We supply test laboratories that burn plastics and other organic samples down to ash and weigh what is left. They need a benchtop muffle furnace that one technician can load and unload all day with tongs.

1. Quantity: 3,600 a year, at a factory cost of no more than 750 euros.
2. Duty: any set temperature from 550 to 950 °C, for ash tests to ISO 3451-1; from cold to 950 °C within 2 hours.
3. Charge: 16 porcelain crucibles, each 45 mm across and 40 mm high, in one layer, with 45 mm free above them for tongs.
4. Air and fumes: fresh air to burn 10 g of organic matter an hour without stirring the ash. Fumes leave at the top by a round spigot, 25 mm outside, which fits our extraction sleeves.
5. Place: 550 mm of bench width, 750 mm of depth and 650 mm of height under a shelf. While the furnace is open, 400 mm is free on its left and nothing on its right. Each place carries 80 kg.
6. Supply: 220 V, 50 Hz, single phase, from a 32 A isolator. Draw no more than 25 A.
7. Electrical safety: both heater poles go dead as the door starts to open. No single failed control part may let the furnace overheat.
8. Touch: outside surfaces, except the fume outlet, stay below 60 °C in a 25 °C room.
9. Handling: the door works with one gloved hand, with no more than 50 N at the handle.
10. Repair: a burnt-out heater is changed on site within 2 hours with hand tools, leaving the insulation in place.

We have a sheet-metal shop with welding and coating, general machine tools and an assembly line. Regular suppliers cover castings, plastic and rubber mouldings, technical ceramics, wire and tube work, springs, glass, printed parts and electrical goods.

# The design

**What the bench and the crucibles fix**

Four crucibles abreast take 180 mm, so the chamber is 200 wide and 120 high. The hearth is 285 deep. With the door shut, 303 mm is clear from door to back wall.

The worst loads are:
- Heat: 950 °C inside and under 60 °C outside, within 550 mm of width.
- Latch: 3 N·m on the handle. With a 12° ramp at 41 mm radius and no friction, the pull is 3000 / 41 / tan 12° = 344 N. I design for 350 N.
- Weight: 80 kg in all.

**Choosing the layout**

| Question | Chosen | Rejected, and why |
|---|---|---|
| Controls | In a base under the chamber | Beside it: a 96 mm controller takes the 490 mm case past 550 |
| Door | Hinged on the left | Lifting: the 394 mm door would hit the shelf. Dropping: its hot face lies under the technician's arms |
| Cool skin | Fan air round an inner casing | Insulation alone: the skin sheds about 350 W/m², so fibre needs 0.15 × 890 / 350 = 0.38 m a side |
| Lining | Fibre board, with brick only under the muffle | All light brick: 34 litres at 0.8 instead of 0.3 kg/l adds 17 kg, which makes about 89 kg |
| Heater | Wire inside all four muffle walls | Bare coils on two sides: 5.8 W/cm² of wall instead of 2.2, and live wire among fumes and tongs |

Across the width, the chamber, two 28 mm muffle walls, 78 mm of insulation a side, the casing, 36.5 mm air gaps and the skin add up to 490 mm. The base reaches 75 mm forward, so the controls lie level with the shut door.

**Four kilowatts in a wall of ceramic**

The muffle weighs about 12 kg. Heating it takes 12 × 1.0 × 930 = 11 MJ, and I allow 17 MJ with the lining. At 4 kW, less an average loss of 350 W, that is 78 minutes. At 3 kW it would be 107, which leaves little margin. The current is 4000 / 220 = 18.2 A.

One 2 mm FeCrAl wire runs to and fro through 18 channels, with 42 turns in each. That is about 25 m, or 1.45 × 25 / 3.14 = 11.5 ohm cold and about 12 hot. The wire carries 2.5 W/cm². Each channel is 14 mm for a 12 mm coil and has 7 mm of ceramic towards the chamber.

**Getting the heater out again**

The roof slab rests on the wall slabs, not on the muffle. The muffle lies on three bricks, a hard bed to slide on, with soft fibre blanket round it. With the throat and front plate off and the probes and terminal screws released, muffle, coil and leads draw forward together, with the blanket at the muffle's sides and top. The leads are welded to the threaded coil, which hand tools can't do, so the spare must be a muffle with coil and leads fitted.

**Air that burns, air that cools**

Burning 10 g an hour needs about 125 litres of air. A fan would stir the ash, so draught does the work. The flue outlet stands 256 mm above the inlet, which gives about 2 Pa at 550 °C. Air enters low at the back by an 11 mm bore at 0.37 m/s and leaves by a 20 mm flue inside the 25 mm spigot.

The cooling air is separate. A fan blows it into the base, past the relay's heat sink. It rises through the deck, passes round the casing and leaves at the rear, with a little rising round the flue. I estimate a loss of 700 W and a flow of 80 m³/h, so the air warms by 700 / (0.0222 × 1.15 × 1005) = 27 K.

**A door that seals without a gasket**

A tapered fibre plug enters a tapered fibre throat. Its rim lands on the throat's face; a step inside the rim stays 3 mm clear and breaks the line of sight. The taper leaves 5 to 8 mm a side.

The handle turns a cam behind a fixed keeper. Four 0.5 mm shims lie under the keeper, and removing them takes up 2 mm of wear in the fibre.

The lower hinge pin turns with the door and carries an arm that presses a switch. The switch opens after 1 mm of travel at 34 mm radius, which is 1.7° of door. It drops a contactor that breaks both poles. The controller's alarm contact and a latching 1050 °C cut-out with its own probe act on the same contactor.

**Pieces, materials and processes**

The cost aim settles the case: coated low-carbon sheet in one thickness, not stainless. It also keeps the fibre parts free of mould costs.

| Pieces | Material | Process | What it asks of the shape |
|---|---|---|---|
| Case, covers, door | Steel DC01, 1.5 mm | Laser, fold, weld, powder | One bend radius, small reliefs at the corners |
| Inner casing | Galvanised DX51D, 1 mm | Laser, fold, spot weld | Plain channels |
| Muffle, inlet tube | Ceramic C410 | Extrude, cut, fire | One section, slotted only at the muffle's front end; loose holes for firing scatter |
| Muffle back | Ceramic C410 | Press, fire | Slots and ports along one axis |
| Throat, plug | Ceramic fibre board | Mill | Tapers, rounded inside corners |
| Slabs | Ceramic fibre board | Saw; back slab drilled | Plain blocks |
| Heater | FeCrAl | Wind | Turns spaced over three wires apart |
| Flue | Stainless 310 | Bend tube | One bend |
| Keeper | Stainless 304 | Investment-cast | Rounded edges, gate on the foot |
| Handle, rose | Zinc | Die-cast, chrome | Draft, cored backs |
| Latch cam, hinge bracket | Mild steel S235, 4 mm | Laser, bend | Short flanges |
| Upper pin, spindle, bushes | Free-cutting steel, stainless 303, brass | Turn; mill the spindle's square | Chamfers |

**Bought parts**

Controller, cut-out, probes, solid-state relay, contactor, fuses, fan, switches, lamp, porcelain terminal, gland, springs and fasteners are catalogue items.

**Order of assembly**

1. Weld and coat the case.
2. Stand it on its head; fit and wire the base.
3. On the bench, thread the coil and pack lining and muffle into the inner casing.
4. Lower the casing in and screw it down. Fit throat, front plate, shims and keeper.
5. Fit flue, inlet tube and probes.
6. Build and hang the door, then fit the latch.
7. Close bottom, rear and top, and fit the spigot.
8. Dry out the lining; test earth, insulation, door switch and cut-out.

**Check against the brief**

1. Quantity: the processes suit 3,600 a year; line capacity is to be tested. Cost: not costed; it must be worked out against 750 euros before release. Coated sheet, milled board and catalogue controls serve it.
2. Temperature and heating time: about 78 minutes worked out; to be tested, as is how evenly 16 crucibles heat at each set temperature for ISO 3451-1.
3. Charge: met. Four rows of four take 180 × 180 mm. The lowest headroom, under the probes, is 91 − 40 = 51 mm.
4. Spigot: met, 25 mm. Burning air: to be tested.
5. Place: met for size. It is 490 wide (of 550), 653 deep from handle to cable gland (of 750), and 588 high (of 650). The open door reaches 362 mm to the left (of 400). Mass is about 72 kg by estimate; to be weighed.
6. Supply: met. The most is 220 / 11.5 = 19.1 A with the heater cold, or about 19.3 A with the controls, of the 25 A allowed.
7. Door cut-off: met, at 1.7°. Overheating: a failed relay or controller is covered by the separate cut-out; to be tested.
8. Touch: sides and top are estimated at 40 to 50 °C with the fan running. The door's 84 mm plug passes about 0.15 × 890 / 0.084 = 1,590 W/m², against the 350 that a skin at 60 °C sheds. What the air behind the door skin carries off, and how hot skin and handle get, are still to be worked out. All to be tested. Switched off while hot, the furnace loses its fan and the case can burn a hand: a miss.
9. Handle: 3 N·m at 70 mm is 43 N, but that is the load I design for. The torque that seats the plug, with friction, must be worked out, then tested with a gloved hand.
10. Heater change: the slabs and bricks stay in place, but the fibre throat in front comes off, and the blanket at the muffle's sides and top comes out with the muffle; the 2 hours are to be tested. Throat and blanket are insulation too, so this is a miss as the brief is worded. My question to the buyer: may these loose pieces be taken out and put back?

Trade-offs in the model as it stands:
- The fan stops with the rocker switch, so the user must leave that on until the chamber is below 300 °C. Whoever forgets can burn a hand on the case, so a thermostat on the inner casing must keep the fan fed from ahead of the switch until the furnace has cooled. How its wires pass up through the deck is still to be worked out; its setting is to be found by test. If the fan fails in use, nothing cuts the heat: a second thermostat there must drop the contactor.
- The door has no stay and swings freely. Its hot plug could swing against an arm at the chamber, so a stay must hold the door open and still let go at under 50 N at the handle. That need is missed: where the stay acts and how hard it holds are still to be worked out.
- The heater terminal runs at about 130 °C by estimate, so its wires end bare, without plastic-collared ferrules.
- A heater change means taking off the rear cover and keeper as well as the front plate and throat.

The model below has neither the two thermostats nor the door's stay yet. I won't release it until all are in, the cost is worked out and the buyer has agreed to the throat and blanket being taken out.

design.py (build123d, millimetres) builds the pieces and their assembly, and ends with product, the parts list, where each made piece names the folder of its shop programs. Its other words: bodies: what moves as one, the first standing still; joins: how the copies of a body hold; joints: a tree, each at 0 in the pose drawn; after: joints that move first; holds_by: the pair that keeps a setting, or hand, or load; loose: taken away before the rest moves; stops: copies that meet at the end of a range; loops: pins that close a linkage; followers: pushed along until they touch; springs: their two ends; order: each copy with the way it comes from, and how far; show: about six seconds of the product at work; in_place: wound, tied or threaded where it sits; carries: the load of its use; yearly: how many are made in a year; spec: the ratings, loads, sizes and flows of such a product; turn: leaves its place by turning; harnesses: wires and cables with their ends, holds and runs, cut to length. Part 1 of 3:

FILE: design.py
"""Benchtop muffle furnace for ash determination: 7.2 litres, 1000 C, 220 V, 4 kW."""
from math import asin, atan2, cos, degrees, hypot, radians, sin, tan

from build123d import *


# Case: the shell's face is y = 0. Upright pieces have x to the right, y up and z toward the user.
WIDTH, DEPTH, TOP, DECK, FOOT_H, APRON = 490, 510, 570, 165, 30, 75
SHEET, THIN, PLATE, FILM = 1.5, 1, 4, 0.2
RELIEF, SEAM = 0.5, 0.2  # at the corners of folded trays
FLANGE, LIP, RAIL_H = 36, 20, 68
SHELL_H, SHELL_Z = TOP - DECK, (TOP + DECK) / 2
BASE_D, BASE_Y, BASE_H = DEPTH + APRON, (DEPTH - APRON) / 2, DECK - FOOT_H
FOOT_TOP, FOOT_SOLE, FOOT_LIP, FOOT_INSET = 82, 57, 12, 5
PILOT, CLEAR, CLINCH_D, STUD_D = 3.2, 5, 5.4, 4  # holes for ST4.2 screws, M4 clinch nuts and M4 studs
COVER_W, COVER_D = 455, 472
COVER_SCREWS = [(i * x, j * y) for x, y in ((189, 227), (218, 197)) for i in (-1, 1) for j in (-1, 1)]
PANEL_W, PANEL_H = 452, 306
PANEL_SCREWS = [(x, z) for x in (-218, 218) for z in (-113, 113)]
HEAD_SCREWS = [(x, 143) for x in (0, -187, 187)]
BOTTOM_INSET = 19
BOTTOM_SCREWS = [(x, y) for x in (-217, 217) for y in (-190, 0, 190)] + [(0, -264.5), (0, 264.5)]
VENT_W, VENT_PITCH, DECK_VENT_W, DECK_VENTS = 4, 7, 8, (46, 60, 140, 154, 168, 182)

# Chamber and lining
CHAMBER_W, CHAMBER_H, CHAMBER_Z = 200, 120, 373
HEARTH = (0, 170, CHAMBER_Z - CHAMBER_H / 2)
MUFFLE_Y, MUFFLE_L, MUFFLE_WALL, MUFFLE_R, MUFFLE_BACK = 45, 300, 28, 12, 15
MUFFLE_W, MUFFLE_H, MUFFLE_END = CHAMBER_W + 2 * MUFFLE_WALL, CHAMBER_H + 2 * MUFFLE_WALL, MUFFLE_Y + MUFFLE_L
THROAT_W, THROAT_H, THROAT_PROUD, THROAT_EDGE = 308, 210, 15, 2
STEP_W, STEP_H, STEP_D, PLUG_GAP = 250, 150, 8, 3
MOUTH_W, MOUTH_H = 232, 138
MOUTH_R, MOUTH_LAND, PLUG_R = 6, 6, 4  # left by the cutters
MOUTH_L = THROAT_PROUD - STEP_D + MUFFLE_Y - MOUTH_LAND
COLLAR = 16
SLIT_W, SLIT_STEM, SLIT_BAR, SLIT_PITCH_X, SLIT_PITCH_Z = 2, 13, 18, 128, 94
BRICK_L, BRICK_H, BRICKS = 250, 65, 3  # light bricks 250 x 104 x 65
FLOOR_T, WALL_T, ROOF_T, BACK_T, LINING_Y, BOARD_PLAY = 25, 70, 75, 65, 33, 1
BLANKET = 8  # soft 10 mm blanket as packed: it takes up the fired muffle's scatter and growth
TUNNEL_W, TUNNEL_H, TUNNEL_L = MUFFLE_W + 2 * BLANKET, BRICK_H + MUFFLE_H + BLANKET, MUFFLE_END - LINING_Y
BED_Z, BRICK_W, BACK_Y = CHAMBER_Z - MUFFLE_H / 2 - BRICK_H, TUNNEL_L / BRICKS, MUFFLE_END + 2 * BLANKET
BULKHEAD_Y, BAY_Y, WALL_Y = BACK_Y + BACK_T, BACK_Y + BACK_T + THIN, DEPTH - SHEET
COLLAR_L, SPIGOT = LINING_Y - BOARD_PLAY, (MUFFLE_W - 2 * BOARD_PLAY, MUFFLE_H - 2 * BOARD_PLAY)
SLAB_L, SLAB_Y = BULKHEAD_Y - LINING_Y - BOARD_PLAY, (BULKHEAD_Y + LINING_Y - BOARD_PLAY) / 2

# Inner casing, by its inside sizes. The fan's air rises through the deck, passes all round it and leaves by the rear cover
CASING_W, CASING_H, CASING_L = TUNNEL_W + 2 * WALL_T, FLOOR_T + TUNNEL_H + ROOF_T + BOARD_PLAY, BULKHEAD_Y + LIP - LINING_Y
CASING_Y, CASING_Z = LINING_Y + CASING_L / 2, BED_Z - FLOOR_T + CASING_H / 2
BEARER_W, BEARER_H, BEARERS, BEARER_SCREW = 18, BED_Z - FLOOR_T - THIN - DECK, (85, 345), 190
CASING_SCREWS = [(i * BEARER_SCREW, y) for y in BEARERS for i in (-1, 1)]
BULKHEAD_SCREWS, BULKHEAD_SCREW_Y = (-170, -30, 30, 170), 11

# Heater: one coil of 2 mm FeCrAl threaded to and fro through 18 channels, 25 m of wire and 12.1 ohm when hot
WIRE, COIL_R, COIL_TURNS, TAIL_R = 2, 5, 42, 3
CHANNEL_D, BRIDGE_SLOT, BRIDGE_SUNK = 14, 12, 10
LEAD_D, LEAD_L, SLEEVE_D, SLEEVE_L = 4, 94, 14, BACK_T + THIN
RING_W, RING_H = CHAMBER_W + MUFFLE_WALL, CHAMBER_H + MUFFLE_WALL
HALF_RING = ([Vector((i + 0.5) * RING_W / 5, -RING_H / 2) for i in range(3)]
             + [Vector(RING_W / 2, i * RING_H / 4) for i in (-1, 0, 1)]
             + [Vector((i + 0.5) * RING_W / 5, RING_H / 2) for i in (2, 1, 0)])
CHANNELS = HALF_RING + [-p for p in HALF_RING]
BRIDGES = list(zip(CHANNELS, CHANNELS[1:]))  # in front and behind by turns
COIL_L, ELEMENT_Y, TAIL_OFF = MUFFLE_L - 2 * BRIDGE_SUNK, MUFFLE_Y + BRIDGE_SUNK, hypot(COIL_R, TAIL_R)
TAIL_X, ELEMENT_L = CHANNELS[0].X - TAIL_OFF, BACK_Y - RELIEF - ELEMENT_Y
LEAD_X, LEAD_Z = TAIL_X + (WIRE + LEAD_D) / 2, CHAMBER_Z - RING_H / 2

# Exhaust and sensors
FLUE_X, FLUE_Y, STUB_D, STUB_WALL, STUB_H, EXHAUST_D = 85, 462, 25, 1, 16, 62
EXHAUST_SCREWS = [place.position for place in PolarLocations(23, 3, 30)]
FLUE_D, FLUE_WALL, FLUE_R, FLUE_UP, FLUE_EAR, TUBE_IN = 20, 1, 33, 42, 22, 10
FLUE_RUN, FLUE_RISE = FLUE_Y - MUFFLE_END + TUBE_IN, TOP + SHEET + STUB_H - CHAMBER_Z - FLUE_UP
PROBE_D, PROBE_UP, PROBES, EAR = 8, 35, (0, -45), 14  # one for the controller, one for the cut-out
TERMINAL_EAR, TERMINAL_D, TERMINAL_SCREW = 37, 26, 10
INLET_D, INLET_BORE, INLET_L = 16, 11, DEPTH + SHEET - MUFFLE_END + TUBE_IN  # room air comes in low, across from the flue
PORT_ROOM, FIRED_ROOM = 0.3, 4
PORTS = [(FLUE_X, FLUE_UP, FLUE_D), (-FLUE_X, -FLUE_UP, INLET_D)] + [(x, PROBE_UP, PROBE_D) for x in PROBES]
LEAD_PORTS = [(x, -RING_H / 2, SLEEVE_D) for x in (-LEAD_X, LEAD_X)]
BAY_SCREWS = [(x + i * EAR, CHAMBER_Z + PROBE_UP) for x in PROBES for i in (-1, 1)] + [(i * TERMINAL_EAR, LEAD_Z) for i in (-1, 1)]
FLUE_SCREWS = [(FLUE_X + i * FLUE_EAR, CHAMBER_Z + FLUE_UP) for i in (-1, 1)]
LUG = 3  # the fixing lugs of bought units

# Door and hinge
DOOR_H, DOOR_Z, DOOR_Y, LINER_Y = 394, 369, -76, -19
PAN_D, DOOR_TOP, DOOR_BOTTOM = LINER_Y - SHEET - DOOR_Y, DOOR_Z + DOOR_H / 2, DOOR_Z - DOOR_H / 2
AIR_GAP, DOOR_INSIDE = 18, DOOR_H - 2 * (LIP + RELIEF)
SLOT_L, SLOT_W, SLOT_PITCH = 78, 5, 142
LINER_SCREWS = ([(i * 143, z) for i in (-1.5, -0.5, 0.5, 1.5) for z in (-187, 187)]
                + [(x, i * 158) for x in (-235, 235) for i in (-1, 0, 1)])
PLUG_W, PLUG_H, PLUG_L, PLUG_ROOT, PLUG_TIP = 300, 210, 37, (224, 130), (192, 108)
PLUG_RIM, PLUG_EDGE = SHEET - LINER_Y - THROAT_PROUD, 1.5
PLUG_STEP = PLUG_RIM + STEP_D - PLUG_GAP
HINGE_X, HINGE_Y, PIN_D, PIN_HEAD, PIN_HEAD_H, PIN_L = -234, -31, 6, 11, 2, 16
PIN_PLAY, PRESS, POINT = 0.08, 0.03, 0.8  # the pressed seats are knurled
BUSH_D, BUSH_L, BUSH_RIM, BUSH_RIM_H = 8, 6, 14, 1.4
PIVOT_D, PIVOT_UP, PIVOT_BEND, CROSS_PIN, PIVOT_RIM = 5.9, 15, 9, 2, DOOR_BOTTOM - DECK - BUSH_RIM_H
ARM_L, ARM_DOWN, ARM_ANGLE = 40, 18, 45  # the lower pin's arm, under the deck
PIVOT, CROSS_PIN_UP = Location((HINGE_X, HINGE_Y, DECK), ARM_ANGLE), BUSH_RIM_H + PIVOT_RIM / 2
BRACKET_W, BRACKET_L, BRACKET_H = 54, 41, 41
BRACKET_X, BRACKET_Z = (BRACKET_W - WIDTH) / 2, TOP - SHEET + PLATE
BRACKET_SCREWS = [(BRACKET_X + x, BRACKET_Z - down) for x, down in ((-17, 19), (0, 32), (17, 19))]  # clear of the bend
BACKING_L, BACKING_H = 90, 35
BACKING_X, BACKING_Z = (BACKING_L - WIDTH) / 2 + 2 * SHEET, TOP - 2 * SHEET - BACKING_H / 2
DOOR_SWING = 2 * degrees(atan2(-HINGE_Y - PLATE, HINGE_X + WIDTH / 2))

# Latch: the rose's heights count outward from the door's skin, the handle's from the rose's face
LATCH_X, LATCH_Z, KEEPER_Z, KEEPER_EAR, KEEPER_FOOT, NOSE_Y, NOSE_D = 196, 383, 321, 16, 3, -35, 9
KEEPER_W, SHIM, SHIMS = 16, 0.5, 4  # taking shims out draws the plug harder onto the throat
KEEPER_Y = -SHEET - SHIMS * SHIM
ROSE_D, ROSE_H, NECK_D, NECK_L, HEAD_W, HEAD_T, LEVER_T, LEVER_L = 42, 10, 20, 15, 24, 12, 9, 80
ROSE_SCREW, ROSE_SEAT, ROSE_HOLE = 14, 4.5, 3.2
SPINDLE_D, SPINDLE_PLAY, SQUARE, STEM_M, STEM_L, TANG_D, TANG_L = 12, 0.08, 8, 6, 14, 11.5, 23  # 8 mm latch square
BARREL_D, STOP_W, STOP_R, WAVE_GAP, ZINC_WALL = 20, 5, 18, 0.7, 2.5
CAM_REACH, CAM_W, RAMP_L, RAMP_ANGLE, TANG_GROOVE, CENTRE_L = 44, 18, 16, 12, 4, 1.8
POST_W, POST_D, POST_TAB = 37.5, 30, (26, 18)
POST_X = WIDTH / 2 - FLANGE - POST_W
CAM_DEPTH = NOSE_Y + NOSE_D / 2 - DOOR_Y
BARREL_L, SQUARE_L = CAM_DEPTH - WAVE_GAP, PLATE - 0.3

# Controls
CONTROL_X, CONTROL_Z, CONTROL_CUT, CONTROL_L, BEZEL_T = 49, 102, 92, 85, 4  # cut-out 92 x 92 to IEC 61554
KEYS, KEY_W, KEY_TRAVEL = [(i * 15.5, -32) for i in (-2, 0, 1, 2)], 12, 0.5
SWITCH_X, SWITCH_Z, SWITCH_CUT, ROCK, ROCKER_W, ROCKER_BACK = 140, 73, (28.5, 22), 24, 23, 3
LAMP_Z, LAMP_D = 121, 22  # hole 22.3 to IEC 60947-5-1
OVERLAY_X = 159

# Inside the rocker switch, a sprung plunger for each pole throws a contact blade over centre. Depths count from the rocker's pivot
POLES, TRUNNION_D, SWITCH_PLAY, WELL_W, WELL_D, CELL_D = (-5.5, 5.5), 2, 0.1, 17, 12, 20
BLADE_L, BLADE_W, BLADE_T, BLADE_TILT, CONTACT_L, FORK_LIP = 16, 1.5, 1.2, 15, 1.5, 0.7
TIP_D, TIP_L, TIP_DEPTH, TIP_NECK, TIP_SHOULDER = 3, 5.5, 9.5, 1.5, 1.8  # a plunger's lengths go to the centre of its ball
SOCKET_D, SOCKET_L, SPRING_WIRE, SPRING_L, SPRING_FREE = 5.4, TIP_DEPTH - TIP_SHOULDER, 0.4, 7, 11.5
LEAN, TILT, SPRING_END = radians(ROCK / 2), radians(BLADE_TILT), TIP_DEPTH - TIP_L
FORK_H = TIP_DEPTH * sin(LEAN) / sin(TILT)
FULCRUM = TIP_DEPTH * cos(LEAN) + FORK_H * cos(TILT)
LEDGE = ROCKER_W / 2 * sin(LEAN) + ROCKER_BACK * cos(LEAN) + SWITCH_PLAY

# Electrics on the base's rear wall and under its deck
GEAR_Z, CEILING, CONTACTOR_X, CONTACTOR_EAR = 97, DECK - SHEET, 70, 30
FAN_X, FAN_W, FAN_PITCH, FAN_T = -145, 120, 105, 38  # it blows inward, straight through the relay's sink
SINK_Y, SINK_W, SINK_D, SINK_L, SINK_BASE, SINK_EAR, FIN, FINS, RELAY_PITCH = 410, 66, 44, 90, 8, 41, 2.4, 6, 47.5
CUTOUT_X, CUTOUT_Y, CUTOUT_EAR = 68, 245, 30
PLUNGER_X, PLUNGER_D, PLUNGER_IN = 34, 5, 2  # door switch, from the hinge along the arm; the shut door takes half its travel
TRIP_X, TRIP_Y, TRIP_L, TRIP_W, TRIP_SLOTS = 40, 15, 28, 18, (62, 76)
GLAND, FUSE, CONTROL_FUSE = (200, 62, 25), (165, 125, 22), (210, 125, 12)  # x, z, thread
EARTH, EARTH_RING, TOOTHED_T = (145, 55), 3.7, 0.5
WALL_STUDS = [(CONTACTOR_X, GEAR_Z + i * CONTACTOR_EAR) for i in (-1, 1)]
UNIT_STUDS = ([(FAN_X + i * SINK_EAR, SINK_Y) for i in (-1, 1)] + [(CUTOUT_X, CUTOUT_Y + i * CUTOUT_EAR) for i in (-1, 1)]
              + [tuple((PIVOT * Pos(x, TRIP_Y)).position)[:2] for x in TRIP_SLOTS])
FAN_SCREWS = [(FAN_X + i * FAN_PITCH / 2, GEAR_Z + j * FAN_PITCH / 2) for i in (-1, 1) for j in (-1, 1)]
GROMMETS, GROMMET_HOLE = [(0, 462), (-45, 462)], 16
TIES = ([Location((x, y)) for x in (125, -20) for y in (110, 220, 330)]
        + [Location(place, 90) for place in ((30, 385), (-65, 385), (30, 25), (-110, 25), (-130, 325))])
TIE_OFF, TIE_H = 15, 7
CORD_D = 14  # H07RN-F 3G4


def front(x, y, z):
    """A place whose z points at the user."""
    return Location((x, y, z), (90, 0, 0))


def rear(x, y, z):
    """A place whose z points to the back."""
    return Location((x, y, z), (-90, 0, 0))


def under(x, y, z):
    """A place whose z points down."""
    return Location((x, y, z), (180, 0, 0))


def across(a, b):
    """A place midway between two points of the muffle's section, with x along their line."""
    return Location((a + b) / 2, (0, 0, degrees(atan2(b.Y - a.Y, b.X - a.X))))


def bonded(seats):
    """Places for a cover's screws. The first stands on a toothed washer, which bites through the paint and earths it"""
    return [seats[0] * Pos(0, 0, TOOTHED_T), *seats[1:]]


def rod(d, start, end, mode=Mode.ADD):
    """A round feature along z."""
    with Locations((0, 0, (start + end) / 2)):
        Cylinder(d / 2, abs(end - start), mode=mode)


def block(w, h, start, end, mode=Mode.ADD):
    """A square feature along z."""
    with Locations((0, 0, (start + end) / 2)):
        Box(w, h, abs(end - start), mode=mode)


def holes(places, d, reach=4 * SHEET):
    """Holes through the wall at each place."""
    with Locations(*places):
        rod(d, -reach, reach, Mode.SUBTRACT)


def folded(plane, corners, length, t=SHEET):
    """Sheet folded through the corners of its middle line; the inside radius is one thickness."""
    points = [Vector(corner) for corner in corners]
    lefts = [Vector(a.Y - b.Y, b.X - a.X).normalized() for a, b in zip(points, points[1:])]
    turns = [(p, (a + b) * (t / 2 / (1 + a.dot(b))), a.cross(b).Z > 0) for p, a, b in zip(points, lefts[:1] + lefts, lefts + lefts[-1:])]
    with BuildPart() as sheet:
        with BuildSketch(plane) as section:
            Polygon(*[p - half for p, half, _ in turns], *[p + half for p, half, _ in turns[::-1]], align=None)
            for p, half, left in turns[1:-1]:
                for corner, radius in zip((p + half, p - half), (t, 2 * t) if left else (2 * t, t)):
                    fillet(section.vertices().sort_by_distance(corner)[0], radius)
        extrude(amount=length / 2, both=True)
    return sheet.part


def tray(w, d, h, lips=0):
    """A folded tray on z = 0 with closed corners; the two walls along x may have lips turned inward."""
    relief, mid = 2 * SHEET + RELIEF, SHEET / 2
    with BuildPart() as pan:
        for plane, span, length, short, lip in ((Plane.XZ, w, d, SHEET + SEAM, 0), (Plane.YZ, d, w, 0, lips)):
            side = [(span / 2 - mid, mid)] + ([(span / 2 - mid, h - mid), (span / 2 - lip, h - mid)] if lip else [(span / 2 - mid, h)])
            add(folded(plane, [(-x, z) for x, z in side[::-1]] + side, length - 2 * relief))
            with BuildSketch(plane), Locations((0, relief)), GridLocations(span - SHEET, 0, 2, 1):
                Rectangle(SHEET, h - relief * (2 if lips else 1), align=(Align.CENTER, Align.MIN))
            extrude(amount=length / 2 - short, both=True)
    return pan.part


def angle(flange, leg, length):
    """A folded angle along x, with its flange toward +y and its leg down; origin in the middle of its outer edge."""
    mid = SHEET / 2
    return folded(Plane.YZ, [(mid, -leg), (mid, -mid), (flange, -mid)], length)


def channel(web, legs, length):
    """A thin folded channel along x, by its outside sizes; the back lies on z = 0 and the legs point down."""
    y, mid = (web - THIN) / 2, -THIN / 2
    return folded(Plane.YZ, [(-y, -legs), (-y, mid), (y, mid), (y, -legs)], length, THIN)


# ---- Case

def make_base():
    """Origin on the deck, under the middle of the shell's face."""
    with BuildPart() as base:
        add(under(0, BASE_Y, 0) * tray(WIDTH, BASE_D, BASE_H, FLANGE))
        with BuildSketch(Plane(front(0, -APRON, -DECK))):
            with Locations((CONTROL_X, CONTROL_Z)):
                Rectangle(CONTROL_CUT, CONTROL_CUT)
            with Locations((SWITCH_X, SWITCH_Z)):
                Rectangle(*SWITCH_CUT)
            with Locations((SWITCH_X, LAMP_Z)):
                Circle((LAMP_D + 0.3) / 2)
        extrude(amount=-SHEET, mode=Mode.SUBTRACT)
        with BuildSketch(Plane(front(FAN_X, DEPTH, GEAR_Z - DECK))), GridLocations(0, VENT_PITCH, 1, 15):
            SlotOverall(96, VENT_W)  # fan grille
        extrude(amount=SHEET, mode=Mode.SUBTRACT)
        with BuildSketch(), Locations(*[(0, y) for y in DECK_VENTS]), GridLocations(SLOT_PITCH, 0, 3, 1):
            SlotOverall(SLOT_L, DECK_VENT_W)  # air to the inner casing
        extrude(amount=-SHEET, mode=Mode.SUBTRACT)
        for x, z, d in (GLAND, FUSE, CONTROL_FUSE):
            holes([front(x, DEPTH, z - DECK)], d + 0.3)
        holes([front(x, DEPTH, z - DECK) for x, z in WALL_STUDS + [EARTH]] + TIES + UNIT_STUDS, STUD_D)
        holes([front(x, DEPTH, z - DECK) for x, z in FAN_SCREWS] + CASING_SCREWS, CLEAR)
        holes(GROMMETS, GROMMET_HOLE)
        holes([(HINGE_X, HINGE_Y)], BUSH_D)
        holes([(x, BASE_Y + y, -BASE_H) for x, y in BOTTOM_SCREWS], PILOT)
    return base.part


def make_base_angle():
    """Carries the feet and the bottom plate along a side wall"""
    with BuildPart() as strip:
        add(angle(FLANGE - SHEET, LIP, BASE_D - 2 * (FLANGE + RELIEF)))
        holes([(y, WIDTH / 2 - SHEET - x) for x, y in BOTTOM_SCREWS], PILOT)
    return strip.part


def make_foot():
    """A folded corner with two soles; origin on the floor at its outer edge."""
    mid, bend = SHEET / 2, 2 * SHEET
    sole = [(mid, FOOT_H), (mid, mid), (FOOT_LIP, mid)]
    start = FOOT_LIP + RELIEF
    with BuildPart() as foot:
        add(folded(Plane.XY.offset((FOOT_H + bend) / 2), [(FOOT_SOLE, mid), (mid, mid), (mid, FOOT_SOLE)], FOOT_H - bend))
        for plane, way in ((Plane.XZ, -1), (Plane.YZ, 1)):
            add(folded(plane.offset(way * (FOOT_SOLE + start) / 2), sole, FOOT_SOLE - start))
            with BuildSketch(plane):
                Polygon((FOOT_SOLE, bend), (FOOT_TOP, FOOT_H), (FOOT_SOLE, FOOT_H), align=None)
            extrude(amount=way * SHEET)
    return foot.part


def side_panel(hand):
    """Origin in the middle of the skin; hand is -1 on the left and 1 on the right."""
    with BuildPart() as side:
        add(Rot(0, -90 * hand, 0) * tray(SHELL_H, DEPTH, FLANGE))
        with Locations((-hand * WIDTH / 2, 0)):
            holes([(x, y, SHELL_H / 2) for x, y in COVER_SCREWS], PILOT)
            holes([front(x, i * DEPTH / 2, z) for x, z in PANEL_SCREWS for i in (-1, 1)], PILOT)
    return side.part


def make_left_side():
    with BuildPart() as side:
        add(side_panel(-1))
        holes([front(x + WIDTH / 2, -DEPTH / 2, z - SHELL_Z) for x, z in BRACKET_SCREWS], CLEAR)
    return side.part


def make_right_side():
    with BuildPart() as side:
        add(side_panel(1))
        with BuildSketch(Plane(front(-FLANGE, -DEPTH / 2, KEEPER_Z - SHELL_Z))):
            SlotOverall(*[size + 2 * RELIEF for size in POST_TAB])  # takes the latch post's tab
        extrude(amount=-SHEET, mode=Mode.SUBTRACT)
    return side.part


def make_latch_post():
    """An upright angle from sill to rail that takes the keeper's pull; x runs downward"""
    with BuildPart() as post:
        add(angle(POST_W, POST_D, SHELL_H - 2 * (RAIL_H + SEAM)))
        with Locations((0, SHEET / 2)):
            block(SHELL_H - 2 * SHEET, SHEET, -2 * SHEET - RELIEF, -POST_D)
        with BuildSketch(), Locations((SHELL_Z - KEEPER_Z, POST_W)):
            SlotOverall(*POST_TAB, rotation=90)
        extrude(amount=-SHEET)
        holes([(SHELL_Z - KEEPER_Z, LATCH_X - POST_X + i * KEEPER_EAR) for i in (-1, 1)], CLINCH_D)
    return post.part


def make_sill():
    return angle(FLANGE, RAIL_H, WIDTH - 2 * FLANGE)


def make_front_rail():
    with BuildPart() as rail:
        add(make_sill())
        holes([Pos(x, y + DEPTH / 2) for x, y in COVER_SCREWS] + [front(x, 0, z - SHELL_H / 2) for x, z in HEAD_SCREWS], PILOT)
        holes([front(x, 0, z - TOP) for x, z in BRACKET_SCREWS], CLEAR)
    return rail.part


def make_rear_rail():
    with BuildPart() as rail:
        add(make_sill(), rotation=(0, 0, 180))
        holes([(x, y - DEPTH / 2) for x, y in COVER_SCREWS], PILOT)
        holes([(FLUE_X, FLUE_Y - DEPTH)], EXHAUST_D - 6)  # room for flue and screws
    return rail.part


def make_casing_half():
    """One side of the inner casing with half its floor and top; origin in the middle of the side, x to the back"""
    reach = CASING_W / 2 + THIN
    with BuildPart() as half:
        add(channel(CASING_H + 2 * THIN, reach - SEAM, CASING_L))
        holes([front(BULKHEAD_Y + BULKHEAD_SCREW_Y - CASING_Y, 0, x - reach) for x in BULKHEAD_SCREWS], CLEAR, CASING_H)
    return half.part


def make_casing_front():
    """Joins the halves and holds the lining in round the throat"""
    with BuildPart() as wall:
        add(channel(CASING_H + 4 * THIN, LIP, CASING_W))
        with Locations((0, CHAMBER_Z - CASING_Z)):
            block(THROAT_W + 2 * (COLLAR + PLUG_GAP), THROAT_H + 2 * (COLLAR + PLUG_GAP), 0, -THIN, Mode.SUBTRACT)
    return wall.part


def make_bearer():
    """Holds the casing off the deck and takes its weight out to the base's side walls"""
    with BuildPart() as bearer:
        add(channel(BEARER_H, BEARER_W, CASING_W))
        holes([front(i * BEARER_SCREW, 0, -BEARER_W / 2) for i in (-1, 1)], PILOT, BEARER_H)
    return bearer.part


def make_bulkhead():
    """Shuts the casing, presses the lining forward and carries the terminals"""
    with BuildPart() as wall:
        add(channel(CASING_H, LIP, CASING_W - 2 * THIN))
        holes([front(x, 0, -BULKHEAD_SCREW_Y) for x in BULKHEAD_SCREWS], PILOT, CASING_H)
        for x, up, d in PORTS + LEAD_PORTS:
            holes([(x, CHAMBER_Z + up - CASING_Z)], d + 2 * BOARD_PLAY)
        holes([(x, z - CASING_Z) for x, z in BAY_SCREWS + FLUE_SCREWS], PILOT)
    return wall.part


def cover(w, h, screws):
    with BuildPart() as plate:
        with BuildSketch():
            RectangleRounded(w, h, 2)
        extrude(amount=SHEET)
        holes(screws, CLEAR)
    return plate.part


def make_top_cover():
    with BuildPart() as top:
        add(cover(COVER_W, COVER_D, COVER_SCREWS))
        with Locations((FLUE_X, FLUE_Y - DEPTH / 2)):
            Hole(FLUE_D / 2 + 6)  # keeps the paint off the hot flue
            holes(EXHAUST_SCREWS, PILOT)
    return top.part


def make_front_plate():
    w, h = THROAT_W + 1, THROAT_H + 1
    slits = [Location((i * SLIT_PITCH_X, j * h / 2), 90 * j) for i in (-1, 0, 1) for j in (-1, 1)]
    slits += [Location((i * w / 2, j * SLIT_PITCH_Z / 2), 90 - 90 * i) for i in (-1, 1) for j in (-1, 1)]
    with BuildPart() as plate:
        add(cover(PANEL_W, PANEL_H, PANEL_SCREWS + HEAD_SCREWS))
        with BuildSketch(), Locations((0, CHAMBER_Z - SHELL_Z)):
            Rectangle(w, h)
            with Locations(*slits):  # T-slits let the hot rim grow
                Rectangle(2 * SLIT_STEM, SLIT_W)
                with Locations((SLIT_STEM, 0)):
                    SlotOverall(SLIT_BAR, SLIT_W, rotation=90)
        extrude(amount=SHEET, mode=Mode.SUBTRACT)
        holes([(LATCH_X + i * KEEPER_EAR, KEEPER_Z - SHELL_Z) for i in (-1, 1)], CLEAR + 1)
    return plate.part


def make_rear_cover():
    """Lets the cooling air out at the top and passes the inlet tube"""
    with BuildPart() as plate:
        add(cover(PANEL_W, PANEL_H, PANEL_SCREWS))
        with BuildSketch(), Locations((0, -95)), GridLocations(SLOT_PITCH, VENT_PITCH, 3, 11):
            SlotOverall(SLOT_L, VENT_W)
        extrude(amount=SHEET, mode=Mode.SUBTRACT)
        holes([(-FLUE_X, SHELL_Z - CHAMBER_Z + FLUE_UP)], INLET_D + FIRED_ROOM)
    return plate.part


def make_bottom_plate():
    """Shuts the base, so that the fan's air goes up through the deck"""
    return cover(WIDTH - 2 * BOTTOM_INSET, BASE_D - 2 * BOTTOM_INSET, BOTTOM_SCREWS)


# ---- Chamber, heater and exhaust

def muffle_block(length, bridges, deep):
    """A length of the muffle's outside with its channels. The coil's bridges lie sunk in slots, walled off from the chamber"""
    with BuildPart() as body:
        with BuildSketch():
            RectangleRounded(MUFFLE_W, MUFFLE_H, MUFFLE_R)
            with Locations(*CHANNELS):
                Circle(CHANNEL_D / 2, mode=Mode.SUBTRACT)
        extrude(amount=length)
        with BuildSketch():
            for a, b in bridges:
                with Locations(across(a, b)):
                    SlotCenterToCenter((b - a).length, CHANNEL_D)
        extrude(amount=deep, mode=Mode.SUBTRACT)
    return body.part


def make_muffle():
    with BuildPart() as muffle:
        add(muffle_block(MUFFLE_BACK - MUFFLE_L, BRIDGES[::2], -BRIDGE_SLOT))
        with BuildSketch():
            RectangleRounded(CHAMBER_W, CHAMBER_H, MUFFLE_R)
        extrude(amount=-MUFFLE_L, mode=Mode.SUBTRACT)
    return muffle.part


def make_muffle_back():
    """Cemented over the muffle's whole end; origin on its outer face"""
    with BuildPart() as back:
        add(muffle_block(MUFFLE_BACK, BRIDGES[1::2], BRIDGE_SLOT))
        for x, up, d in PORTS:
            holes([(x, up)], d + FIRED_ROOM, MUFFLE_BACK)
    return back.part


def bridge(n):
    """Heading and length of the straight wire that crosses from one channel's winding to the next."""
    a, b = BRIDGES[n]
    slant = asin(2 * COIL_R / (b - a).length)
    return degrees(atan2(b.Y - a.Y, b.X - a.X) + slant * (-1) ** n), (b - a).length * cos(slant)


def make_element():
    room = WIRE / 2 + 0.15
    with BuildPart() as element:
        with Locations(*CHANNELS):
            rod(2 * (COIL_R + room), room, -COIL_L - room)
            Hole(COIL_R - room)
        with Locations((-TAIL_X, -RING_H / 2), (TAIL_X, -RING_H / 2)):
            rod(WIRE, -COIL_L, -ELEMENT_L)
        for n, (a, b) in enumerate(BRIDGES):
            heading, length = bridge(n)
            with Locations(Location((a + b) / 2 - Vector(0, 0, n % 2 * COIL_L), heading)):
                Cylinder(WIRE / 2, length, rotation=(0, 90, 0))
    return element.part


def make_tube(d, bore, length):
    with BuildPart() as tube:
        rod(d, 0, length)
        if bore:
            Hole(bore / 2)
    return tube.part


def make_element_lead():
    return make_tube(LEAD_D, 0, LEAD_L)


def make_lead_sleeve():
    return make_tube(SLEEVE_D, LEAD_D + 0.6, SLEEVE_L)


def make_inlet_tube():
    return make_tube(INLET_D, INLET_BORE, INLET_L)


def make_throat():
    """Origin on the shell's face, where the collar bears on the front plate."""
    with BuildPart() as funnel:
        for run in (0, MOUTH_L + MOUTH_LAND):
            with BuildSketch(Plane.XY.offset(THROAT_PROUD - STEP_D - run)):
                Rectangle(MOUTH_W - (MOUTH_W - CHAMBER_W) * run / MOUTH_L, MOUTH_H - (MOUTH_H - CHAMBER_H) * run / MOUTH_L)
        loft(ruled=True)
        fillet(funnel.edges().filter_by(Plane.XY, reverse=True), MOUTH_R)
    with BuildPart() as throat:
        block(THROAT_W + 2 * COLLAR, THROAT_H + 2 * COLLAR, 0, -COLLAR_L)
        block(*SPIGOT, 0, -MUFFLE_Y)  # enters the lining and bears on the muffle
        block(THROAT_W, THROAT_H, 0, THROAT_PROUD)
        chamfer(throat.edges().group_by(Axis.Z)[-1], THROAT_EDGE)
        for w, h, depth in ((STEP_W, STEP_H, STEP_D), (CHAMBER_W, CHAMBER_H, THROAT_PROUD + MUFFLE_Y)):
            with BuildSketch(Plane.XY.offset(THROAT_PROUD)):
                RectangleRounded(w, h, MOUTH_R)
            extrude(amount=-depth, mode=Mode.SUBTRACT)
        add(funnel.part, mode=Mode.SUBTRACT)
    return throat.part


def slab(w, d, h):
    with BuildPart() as board:
        block(w, d, 0, h)
    return board.part


def make_brick():
    return slab(BRICK_L, BRICK_W, BRICK_H)


def make_floor_slab():
    return slab(CASING_W - 2 * BOARD_PLAY, SLAB_L, FLOOR_T)


def make_wall_slab():
    return slab(WALL_T, SLAB_L, TUNNEL_H)


def make_roof_slab():
    """Lies on the wall slabs, so that the muffle draws out forward for a new coil"""
    return slab(CASING_W - 2 * BOARD_PLAY, SLAB_L, ROOF_T)


def make_back_slab():
    """Origin on the muffle's axis"""
    with BuildPart() as board:
        with Locations((0, BED_Z + (TUNNEL_H - BOARD_PLAY) / 2 - CHAMBER_Z)):
            block(TUNNEL_W - BOARD_PLAY, TUNNEL_H - BOARD_PLAY, 0, -BACK_T)
        for x, up, d in PORTS + LEAD_PORTS:
            holes([(x, up)], d + PORT_ROOM, BACK_T)
    return board.part


def make_blanket():
    """Packs the muffle at its sides and top"""
    with BuildPart() as pad:
        with BuildSketch():
            RectangleRounded(TUNNEL_H, TUNNEL_L, 1)
        extrude(amount=BLANKET)
    return pad.part


def make_back_blanket():
    """Two layers press the muffle onto the throat and seal round the tubes and probes; origin on the muffle's axis"""
    with BuildPart() as pad:
        with BuildSketch(), Locations((0, BED_Z + TUNNEL_H / 2 - CHAMBER_Z)):
            RectangleRounded(TUNNEL_W, TUNNEL_H, 1)
        extrude(amount=BLANKET)
        for x, up, d in PORTS + LEAD_PORTS:
            holes([(x, up)], d, BLANKET)
    return pad.part


def make_flue():
    """Ends level with the stub, with cooling air rising round it; origin where its two legs' axes cross"""
    with BuildPart() as flue:
        with BuildLine(Plane.YZ):
            FilletPolyline((-FLUE_RUN, 0), (0, 0), (0, FLUE_RISE), radius=FLUE_R)
        with BuildSketch(Plane.XZ.offset(FLUE_RUN)):
            Circle(FLUE_D / 2)
            Circle(FLUE_D / 2 - FLUE_WALL, mode=Mode.SUBTRACT)
        sweep()
    return flue.part


def make_flue_flange():
    """Holds the flue on the bulkhead and earths it"""
    with BuildPart() as flange:
        with BuildSketch():
            SlotOverall(2 * FLUE_EAR + 14, FLUE_D + 12)
        extrude(amount=SHEET)
        Hole((FLUE_D + 0.3) / 2)
        holes([(-FLUE_EAR, 0), (FLUE_EAR, 0)], CLEAR)
    return flange.part


def make_exhaust_stub():
    return make_tube(STUB_D, STUB_D - 2 * STUB_WALL, STUB_H)


def make_exhaust_flange():
    with BuildPart() as flange:
        add(make_tube(EXHAUST_D, STUB_D + 0.3, SHEET))
        holes(EXHAUST_SCREWS, CLEAR)
    return flange.part


# ---- Door and hinge

def make_door_pan():
    """Origin in the middle of the skin. The slots below match those on top"""
    with BuildPart() as pan:
        add(tray(WIDTH, DOOR_H, PAN_D, LIP), rotation=(180, 0, 0))
        with BuildSketch(Plane.XZ):
            for depth, count in ((20, 2), (37.5, 3)):
                with Locations((0, -depth)), GridLocations(SLOT_PITCH, 0, count, 1):
                    SlotOverall(SLOT_L, SLOT_W)
            with Locations((HINGE_X, DOOR_Y - HINGE_Y)):
                Circle(BUSH_D / 2)
        extrude(amount=DOOR_H, both=True, mode=Mode.SUBTRACT)
        with BuildSketch(), Locations((LATCH_X, LATCH_Z - DOOR_Z)):
            Circle(BARREL_D / 2 + 0.3)
            Rectangle(STOP_R + 1, STOP_W + 1.6, align=(Align.MIN, Align.CENTER))
            with GridLocations(0, 2 * ROSE_SCREW, 1, 2):
                Circle(2.3 / 2)
        extrude(amount=-SHEET, mode=Mode.SUBTRACT)
        holes([(x, z, -PAN_D) for x, z in LINER_SCREWS], PILOT)
    return pan.part


def make_door_angle():
    """Takes the liner's screws along a side wall"""
    with BuildPart() as strip:
        add(angle(LIP - SHEET, LIP, DOOR_INSIDE))
        holes([(z, WIDTH / 2 - SHEET - x) for x, z in LINER_SCREWS], PILOT)
    return strip.part


def make_door_liner():
    with BuildPart() as liner:
        add(cover(WIDTH - 2, DOOR_H - 2, LINER_SCREWS))
        with BuildSketch():
            with Locations((0, CHAMBER_Z - DOOR_Z)):
                Rectangle(PLUG_W + 1, PLUG_H + 1)
            with GridLocations(SLOT_PITCH, 346, 3, 2):
                SlotOverall(SLOT_L, SLOT_W)
            with Locations((LATCH_X, -29)):
                RectangleRounded(40, 142, 16)
        extrude(amount=SHEET, mode=Mode.SUBTRACT)
    return liner.part


def make_plug_retainer():
    """A hat section that stiffens the door, backs the plug and leaves a flue behind the skin"""
    side = [(110, SHEET / 2 - AIR_GAP), (110, -SHEET / 2), (130, -SHEET / 2)]
    return folded(Plane.XZ, [(-x, z) for x, z in side[::-1]] + side, DOOR_INSIDE)


def make_door_plug():
    """Origin where the collar bears on the liner; z points into the chamber. The rim lands on the throat's face."""
    with BuildPart() as plug:
        block(PLUG_W, PLUG_H + 2 * COLLAR, 0, SHEET + AIR_GAP - PAN_D)
        block(PLUG_W, PLUG_H, 0, PLUG_RIM)
        chamfer(plug.edges().group_by(Axis.Z)[-1], PLUG_EDGE)
        with BuildSketch():
            RectangleRounded(STEP_W - 2 * PLUG_GAP, STEP_H - 2 * PLUG_GAP, MOUTH_R - PLUG_GAP)
        extrude(amount=PLUG_STEP)
        for z, size in ((PLUG_STEP, PLUG_ROOT), (PLUG_STEP + PLUG_L, PLUG_TIP)):
            with BuildSketch(Plane.XY.offset(z)):
                Rectangle(*size)
        loft(ruled=True)
        fillet(plug.faces().filter_by(Plane.XY).sort_by(Axis.Z)[-2].inner_wires()[0].edges(), PLUG_R)
    return plug.part


def make_hinge_bracket():
    mid = PLATE / 2
    with BuildPart() as bracket:
        add(folded(Plane.YZ, [(-BRACKET_L, -mid), (-mid, -mid), (-mid, -BRACKET_H)], BRACKET_W, PLATE))
        fillet(bracket.edges().filter_by(Axis.Z).group_by(Axis.Y)[0] + bracket.edges().filter_by(Axis.Y).group_by(Axis.Z)[0], 5)
        with Locations((-BRACKET_X, 0, -BRACKET_Z)):
            holes([front(x, 0, z) for x, z in BRACKET_SCREWS], CLEAR)
            holes([(HINGE_X, HINGE_Y, BRACKET_Z)], PIN_D)
    return bracket.part


def make_hinge_plate():
    """A tapped bar behind the frame's corner takes the bracket's screws"""
    with BuildPart() as bar:
        block(BACKING_L, BACKING_H, 0, -PLATE)
        holes([(x - BACKING_X, z - BACKING_Z) for x, z in BRACKET_SCREWS], 4)
    return bar.part


def make_hinge_pin():
    with BuildPart() as pin:
        rod(PIN_HEAD, 0, PIN_HEAD_H)
        rod(PIN_D + PRESS, 0, -PLATE)
        rod(PIN_D - PIN_PLAY, 0, -PIN_L)
        chamfer(pin.edges().group_by(Axis.Z)[0], POINT)
    return pin.part


def make_pivot_rod():
    """The lower hinge pin. It turns with the door, and its arm presses the door switch; origin on the deck"""
    with BuildPart() as pin:
        with BuildLine(Plane.XZ):
            FilletPolyline((0, PIVOT_UP), (0, -ARM_DOWN), (ARM_L, -ARM_DOWN), radius=PIVOT_BEND)
        with BuildSketch(Plane.XY.offset(PIVOT_UP)):
            Circle(PIVOT_D / 2)
        sweep()
        chamfer(pin.faces().filter_by(GeomType.PLANE).edges(), POINT)
        holes([Location((0, 0, CROSS_PIN_UP), (0, 90, 0))], CROSS_PIN)
    return pin.part


def make_hinge_bush(rim=BUSH_RIM_H):
    with BuildPart() as bush:
        rod(BUSH_RIM, 0, rim)
        rod(BUSH_D + PRESS, 0, -BUSH_L)
        chamfer(bush.edges().group_by(Axis.Z)[0], POINT / 2)
        Hole(PIN_D / 2)
    return bush.part


def make_pivot_collar():
    """Knurled into the door, welded, and pinned to the pivot rod; it carries the door on the deck's bush"""
    with BuildPart() as collar:
        add(make_hinge_bush(PIVOT_RIM))
        holes([Location((0, 0, PIVOT_RIM / 2), (0, 90, 0))], CROSS_PIN, BUSH_RIM)
    return collar.part


# ---- Latch

def make_spindle():
    """Origin on the rose's face. The handle is cast round the knurled and grooved tang"""
    shoulder = -ROSE_H - CAM_DEPTH
    with BuildPart() as spindle:
        rod(TANG_D, 0, TANG_L)
        add(Pos(0, 0, TANG_GROOVE) * make_tube(TANG_D, TANG_D - 2, 2), mode=Mode.SUBTRACT)
        rod(SPINDLE_D - SPINDLE_PLAY, 0, shoulder)
        block(SQUARE, SQUARE, shoulder, shoulder - SQUARE_L)
        rod(STEM_M, shoulder, shoulder - STEM_L)
        chamfer(spindle.edges().group_by(Axis.Z)[0], POINT)
        with Locations((0, 0, shoulder - STEM_L + CENTRE_L / 2)):  # centre hole
            Cone(CENTRE_L * tan(radians(30)), 0, CENTRE_L, mode=Mode.SUBTRACT)
    return spindle.part


def handle_casting():
    """Origin on the rose's face; the die parts at the lever's back."""
    with BuildPart() as handle:
        with BuildSketch(Plane.XY.offset(NECK_L)) as lever:
            Polygon((-10.5, -14), (-6, -LEVER_L), (6, -LEVER_L), (10.5, -14), align=None)
            fillet(lever.vertices().group_by(Axis.Y)[0], 5)
        extrude(amount=LEVER_T, taper=3)
        fillet(handle.edges().group_by(Axis.Z)[-1], 2)
        with BuildSketch(Plane.XY.offset(NECK_L)) as head:
            with Locations((0, -4)):
                Rectangle(HEAD_W, HEAD_W + 8)
            fillet(head.vertices().group_by(Axis.Y)[-1], HEAD_W / 2 - 1)
            fillet(head.vertices().group_by(Axis.Y)[0], 4)
        extrude(amount=HEAD_T, taper=3)
        fillet(handle.edges().group_by(Axis.Z)[-1], 2.5)
        for corners, height in ((((9.4, 0), (9.4, -17.4)), HEAD_T), (((8, -14), (3.7, 3 - LEVER_L)), LEVER_T)):
            with BuildPart(mode=Mode.SUBTRACT) as core:  # hollowed from behind
                with BuildSketch(Plane.XY.offset(NECK_L)) as pocket:
                    Polygon(*[(-x, y) for x, y in corners], *corners[::-1], align=None)
                    Circle(NECK_D / 2 + 0.5, mode=Mode.SUBTRACT)
                    fillet(pocket.vertices(), 1.4)
                extrude(amount=height - ZINC_WALL, taper=3)
                fillet(core.edges().group_by(Axis.Z)[-1], 0.6)
        with BuildSketch(Plane.XY.offset(NECK_L)):
            Circle(NECK_D / 2)
        extrude(amount=-NECK_L, taper=1)
        fillet(handle.edges(Select.LAST).group_by(Axis.Z)[-1], 0.4)
    return handle.part


def make_handle():
    with BuildPart() as handle:
        add(handle_casting())
        add(make_spindle(), mode=Mode.SUBTRACT)
    return handle.part


def rose_casting():
    """The barrel carries the spindle; its rib keys it in the door and ends as the cam's stop"""
    with BuildPart() as rose:
        with BuildSketch():
            Circle(ROSE_D / 2)
        extrude(amount=ROSE_H, taper=1.2)
        fillet(rose.edges().group_by(Axis.Z)[-1], 6)
        split(bisect_by=Plane((0, 0.3 - ROSE_D / 2, 0), z_dir=(0, 1, -0.02)))  # flat where the gate is trimmed
        with BuildSketch() as hollow:
            Circle(ROSE_D / 2 - ZINC_WALL - 1)
            Circle(BARREL_D / 2 + 0.5, mode=Mode.SUBTRACT)
            Rectangle(ROSE_D, 10, mode=Mode.SUBTRACT)
            Rectangle(STOP_W + 1.2, ROSE_D, mode=Mode.SUBTRACT)
            fillet(hollow.vertices(), 1.5)
        extrude(amount=ROSE_H - ZINC_WALL - 0.5, taper=4, mode=Mode.SUBTRACT)
        fillet(rose.edges(Select.LAST).group_by(Axis.Z)[-1], 0.6)
        with BuildSketch(Plane.XY.offset(ROSE_SEAT)), GridLocations(2 * ROSE_SCREW, 0, 2, 1):  # wells for the screw heads
            Circle(3.1)
        extrude(amount=ROSE_H, taper=-2, mode=Mode.SUBTRACT)
        fillet(rose.edges(Select.LAST).filter_by_position(Axis.Z, ROSE_SEAT - 0.1, ROSE_SEAT + 0.1), 0.3)
        with BuildSketch():
            Circle(BARREL_D / 2)
            Rectangle(STOP_W + 1, STOP_R + 0.5, align=(Align.CENTER, Align.MIN))
        extrude(amount=-BARREL_L, taper=0.6)
        with BuildSketch(Plane.XY.offset(-BARREL_L)), Locations((0, STOP_R - STOP_W / 2)):
            Rectangle(STOP_W, STOP_W)
        extrude(amount=-PLATE - WAVE_GAP, taper=1)
        for reach in (ROSE_H, -BARREL_L):  # two core pins meet in the bore
            for z, stock in ((0, 0.8), (reach, 0.25)):
                with BuildSketch(Plane.XY.offset(z)):
                    Circle(SPINDLE_D / 2 - stock)
            loft(mode=Mode.SUBTRACT)
    return rose.part


def make_rose():
    with BuildPart() as rose:
        add(rose_casting())
        Hole(SPINDLE_D / 2)
        holes([(-ROSE_SCREW, 0), (ROSE_SCREW, 0)], ROSE_HOLE)
    return rose.part


def make_latch_cam():
    """A tongue with a bent ramp; the hub's notch gives a quarter turn"""
    mid, stop, ramp = -PLATE / 2, STOP_W / 2, radians(RAMP_ANGLE)
    with BuildPart() as cam:
        with BuildSketch():
            Circle(STOP_R)
            with Locations((-stop, -stop)):
                Rectangle(ROSE_D, ROSE_D, align=Align.MIN, mode=Mode.SUBTRACT)
            Circle(STOP_R - STOP_W - 0.5)
            Rectangle(CAM_W, CAM_REACH, align=(Align.CENTER, Align.MAX))
            Rectangle(SQUARE + 0.15, SQUARE + 0.15, mode=Mode.SUBTRACT)
        extrude(amount=-PLATE)
        add(folded(Plane.XZ.offset(CAM_REACH - 10), [(0, mid), (10, mid), (10 + RAMP_L * cos(ramp), mid - RAMP_L * sin(ramp))], 20, PLATE))
        tip = cam.edges().group_by(Axis.Y)[0].sort_by(Axis.X)
        fillet(tip[-1], 12)
        fillet(cam.edges().group_by(Axis.Y)[0].sort_by(Axis.X)[0], 4)
    return cam.part


def keeper_casting():
    reach = KEEPER_Y - NOSE_Y
    with BuildPart() as keeper:
        with BuildSketch():
            SlotCenterToCenter(2 * KEEPER_EAR, KEEPER_W)
        extrude(amount=KEEPER_FOOT)
        block(22, KEEPER_W, 0, 9)
        fillet(keeper.edges().filter_by(Axis.Y).group_by(Axis.Z)[-1], 2)
        block(17, 14, 0, reach + 7)
        fillet(keeper.edges().filter_by(Axis.Y).group_by(Axis.Z)[-1], 5)
        with BuildSketch(Plane.XZ), Locations((0, reach)):
            Circle(NOSE_D / 2)
        extrude(amount=-24)
        fillet(keeper.edges(Select.LAST).filter_by(GeomType.CIRCLE), 1)
    return keeper.part


def make_keeper():
    with BuildPart() as keeper:
        add(keeper_casting())
        holes([(-KEEPER_EAR, 0), (KEEPER_EAR, 0)], CLEAR)
    return keeper.part


def make_keeper_shim():
    with BuildPart() as shim:
        with BuildSketch():
            SlotCenterToCenter(2 * KEEPER_EAR, KEEPER_W)
        extrude(amount=SHIM)
        holes([(-KEEPER_EAR, 0), (KEEPER_EAR, 0)], CLEAR)
    return shim.part


def make_warning_label():
    with BuildPart() as label:
        with BuildSketch():
            RectangleRounded(92, 130, 1)
        extrude(amount=FILM)
    return label.part


def make_switch_plate():
    with BuildPart() as plate:
        with BuildSketch():
            RectangleRounded(100, 56, 1)
            with Locations((SWITCH_X - OVERLAY_X, 0)):
                Rectangle(32, 26, mode=Mode.SUBTRACT)
        extrude(amount=FILM)
    return plate.part


# ---- Bought units and standard parts

def make_screw(d, length, head, height, point=0.5):
    """A pan head with a cross recess."""
    with BuildPart() as screw:
        rod(head, 0, height)
        fillet(screw.edges().group_by(Axis.Z)[-1], height * 0.55)
        with PolarLocations(0, 2, angular_range=180):
            block(head / 2, d / 5, height / 2, height, Mode.SUBTRACT)
        rod(d, 0, point - length)
        extrude(screw.faces().sort_by(Axis.Z)[0], amount=point, taper=27)
    return screw.part


def make_nut(d, flats, height, collar=0):
    with BuildPart() as nut:
        with BuildSketch():
            RegularPolygon(flats / 2, 6, major_radius=False)
        extrude(amount=height)
        rod(flats - 0.5, 0, height + collar)
        Hole(d / 2)
    return nut.part


def make_stepped(bore, *steps):
    """A round unit; each step is a diameter and its two ends."""
    with BuildPart() as unit:
        for step in steps:
            rod(*step)
        if bore:
            Hole(bore / 2)
    return unit.part


def make_controller():
    with BuildPart() as unit:
        block(96, 96, 0, BEZEL_T)
        chamfer(unit.edges().group_by(Axis.Z)[-1], 1)
        block(CONTROL_CUT - 1, CONTROL_CUT - 1, 0, -CONTROL_L)
        block(87, 87, BEZEL_T, BEZEL_T - 0.5, Mode.SUBTRACT)
        with BuildSketch(Plane.XY.offset(BEZEL_T)):  # display and key field
            with Locations((0, 10)):
                RectangleRounded(80, 58, 4)
            with Locations(KEYS[1]):
                RectangleRounded(80, 16, 3)
        extrude(amount=-1, mode=Mode.SUBTRACT)
        with BuildSketch(Plane.XY.offset(BEZEL_T)), Locations(*KEYS):
            RectangleRounded(KEY_W + 0.2, KEY_W + 0.2, 2)
        extrude(amount=-3 - KEY_TRAVEL, mode=Mode.SUBTRACT)
    return unit.part


def make_key():
    with BuildPart() as key:
        with BuildSketch():
            RectangleRounded(KEY_W, KEY_W, 2)
        extrude(amount=-3)
    return key.part


def make_controller_clip():
    with BuildPart() as clip:
        block(CONTROL_CUT + 8, CONTROL_CUT + 8, 0, -12)
        block(CONTROL_CUT - 1, CONTROL_CUT - 1, 0, -12, Mode.SUBTRACT)
    return clip.part

def make_switch():
    w, h = SWITCH_CUT[0] - 0.2, SWITCH_CUT[1] - 0.2
    with BuildPart() as body:
        block(31, 25, 0, 2)
        block(w, h, 0, -22)
        with BuildSketch(Plane.XZ):  # snap barbs
            Polygon((-w / 2, -8), (w / 2, -8), (w / 2 + 0.6, -SHEET), (-w / 2 - 0.6, -SHEET), align=None)
        extrude(amount=4, both=True)
        block(25.5, 18.2, 2, -LEDGE, Mode.SUBTRACT)  # its ledges take a hard push once the blades have landed
        block(WELL_W, 18.2, 2, -WELL_D, Mode.SUBTRACT)
        holes([front(0, 0, 0)], TRUNNION_D + SWITCH_PLAY, h / 2)  # for the rocker's trunnions
        for y in POLES:  # a cell for each blade: its fulcrum is one terminal, between the fixed contact and a dead rest
            with BuildSketch(Plane.XZ.offset(y)):
                Rectangle(WELL_W, CELL_D, align=(Align.CENTER, Align.MAX))
                Polygon((0, -FULCRUM), (-1, -CELL_D), (1, -CELL_D), align=None, mode=Mode.SUBTRACT)
                with Locations(*[Location((0, -FULCRUM), -i * BLADE_TILT) * Pos(i * BLADE_L / 2, -BLADE_W / 2) for i in (-1, 1)]):
                    Rectangle(2 * CONTACT_L, CELL_D - FULCRUM, align=(Align.CENTER, Align.MAX), mode=Mode.SUBTRACT)
            extrude(amount=BLADE_T / 2 + SWITCH_PLAY, both=True, mode=Mode.SUBTRACT)
    return body.part


def make_rocker():
    x = ROCKER_W / 2
    with BuildPart() as rocker:
        with BuildSketch(Plane.XZ):
            with BuildLine():
                Polyline((-x, 6), (-x, -ROCKER_BACK), (x, -ROCKER_BACK), (x, 6))
                ThreePointArc((x, 6), (0, 4.5), (-x, 6))
            make_face()
        extrude(amount=9, both=True)
        Cylinder(TRUNNION_D / 2, 21, rotation=(90, 0, 0))  # trunnions
        with Locations(*[(0, y) for y in POLES]):  # sockets for springs and plungers
            rod(SOCKET_D, 0, -SOCKET_L)
            rod(TIP_D + SWITCH_PLAY, SPRING_L - SPRING_END, -SOCKET_L, Mode.SUBTRACT)
    return rocker.part


def make_rocker_plunger():
    """Origin at the centre of its greased ball end"""
    with BuildPart() as plunger:
        rod(TIP_D, TIP_SHOULDER, TIP_L)
        rod(TIP_NECK, 0, TIP_SHOULDER)
        Sphere(TIP_D / 2)
    return plunger.part


def make_contact_blade():
    """A silvered see-saw that stands on edge, with a fork round the plunger's ball; origin in the notch that rides on the fulcrum"""
    with BuildPart() as blade:
        with BuildSketch(Plane.XZ):
            Rectangle(BLADE_L, BLADE_W)
            Rectangle(TIP_D + BLADE_W, FORK_H + FORK_LIP, align=(Align.CENTER, Align.MIN))
            Polygon((0, 0), (-BLADE_W, -BLADE_W), (BLADE_W, -BLADE_W), align=None, mode=Mode.SUBTRACT)
            with Locations((0, FORK_H)):
                Circle((TIP_D + SWITCH_PLAY) / 2, mode=Mode.SUBTRACT)
        extrude(amount=BLADE_T / 2, both=True)
    return blade.part


def make_lamp():
    with BuildPart() as lamp:
        add(make_stepped(0, (29, 0, 6), (28, 6, 14), (LAMP_D, 0, -20), (20, -20, -40)))
        fillet(lamp.edges().group_by(Axis.Z)[-1], 3)
    return lamp.part


def make_heat_sink():
    """An extrusion whose fins and the deck form ducts in line with the fan; origin under the deck"""
    with BuildPart() as sink:
        with BuildSketch() as section:
            with Locations((0, -SINK_D)):
                Rectangle(SINK_W, SINK_BASE, align=(Align.CENTER, Align.MIN))
                with GridLocations((SINK_W - FIN) / (FINS - 1), 0, FINS, 1):
                    Rectangle(FIN, SINK_D - LUG, align=(Align.CENTER, Align.MIN))
            with Locations((SINK_W / 2 - FIN, 0)):
                Rectangle(18, LUG, align=(Align.MIN, Align.MAX))
            mirror(about=Plane.YZ)
        extrude(amount=SINK_L / 2, both=True)
        holes([front(i * SINK_EAR, 0, 0) for i in (-1, 1)], CLEAR)
        holes([front(i * RELAY_PITCH / 2, -SINK_D, 0) for i in (-1, 1)], 4, SINK_BASE)
    return sink.part


def make_lugged(w, h, height, ear, hole=CLEAR):
    """A square unit on a foot with a fixing hole at each end"""
    with BuildPart() as unit:
        block(w, h, 0, height)
        block(2 * (ear + hole + 1), h, 0, LUG)
        holes([(-ear, 0), (ear, 0)], hole)
    return unit.part


def make_relay():
    with BuildPart() as relay:
        block(58, 45, 0, 23)
        with GridLocations(RELAY_PITCH, 0, 2, 1):
            block(12, 11, LUG, 23, Mode.SUBTRACT)
            Hole(CLEAR / 2)
    return relay.part
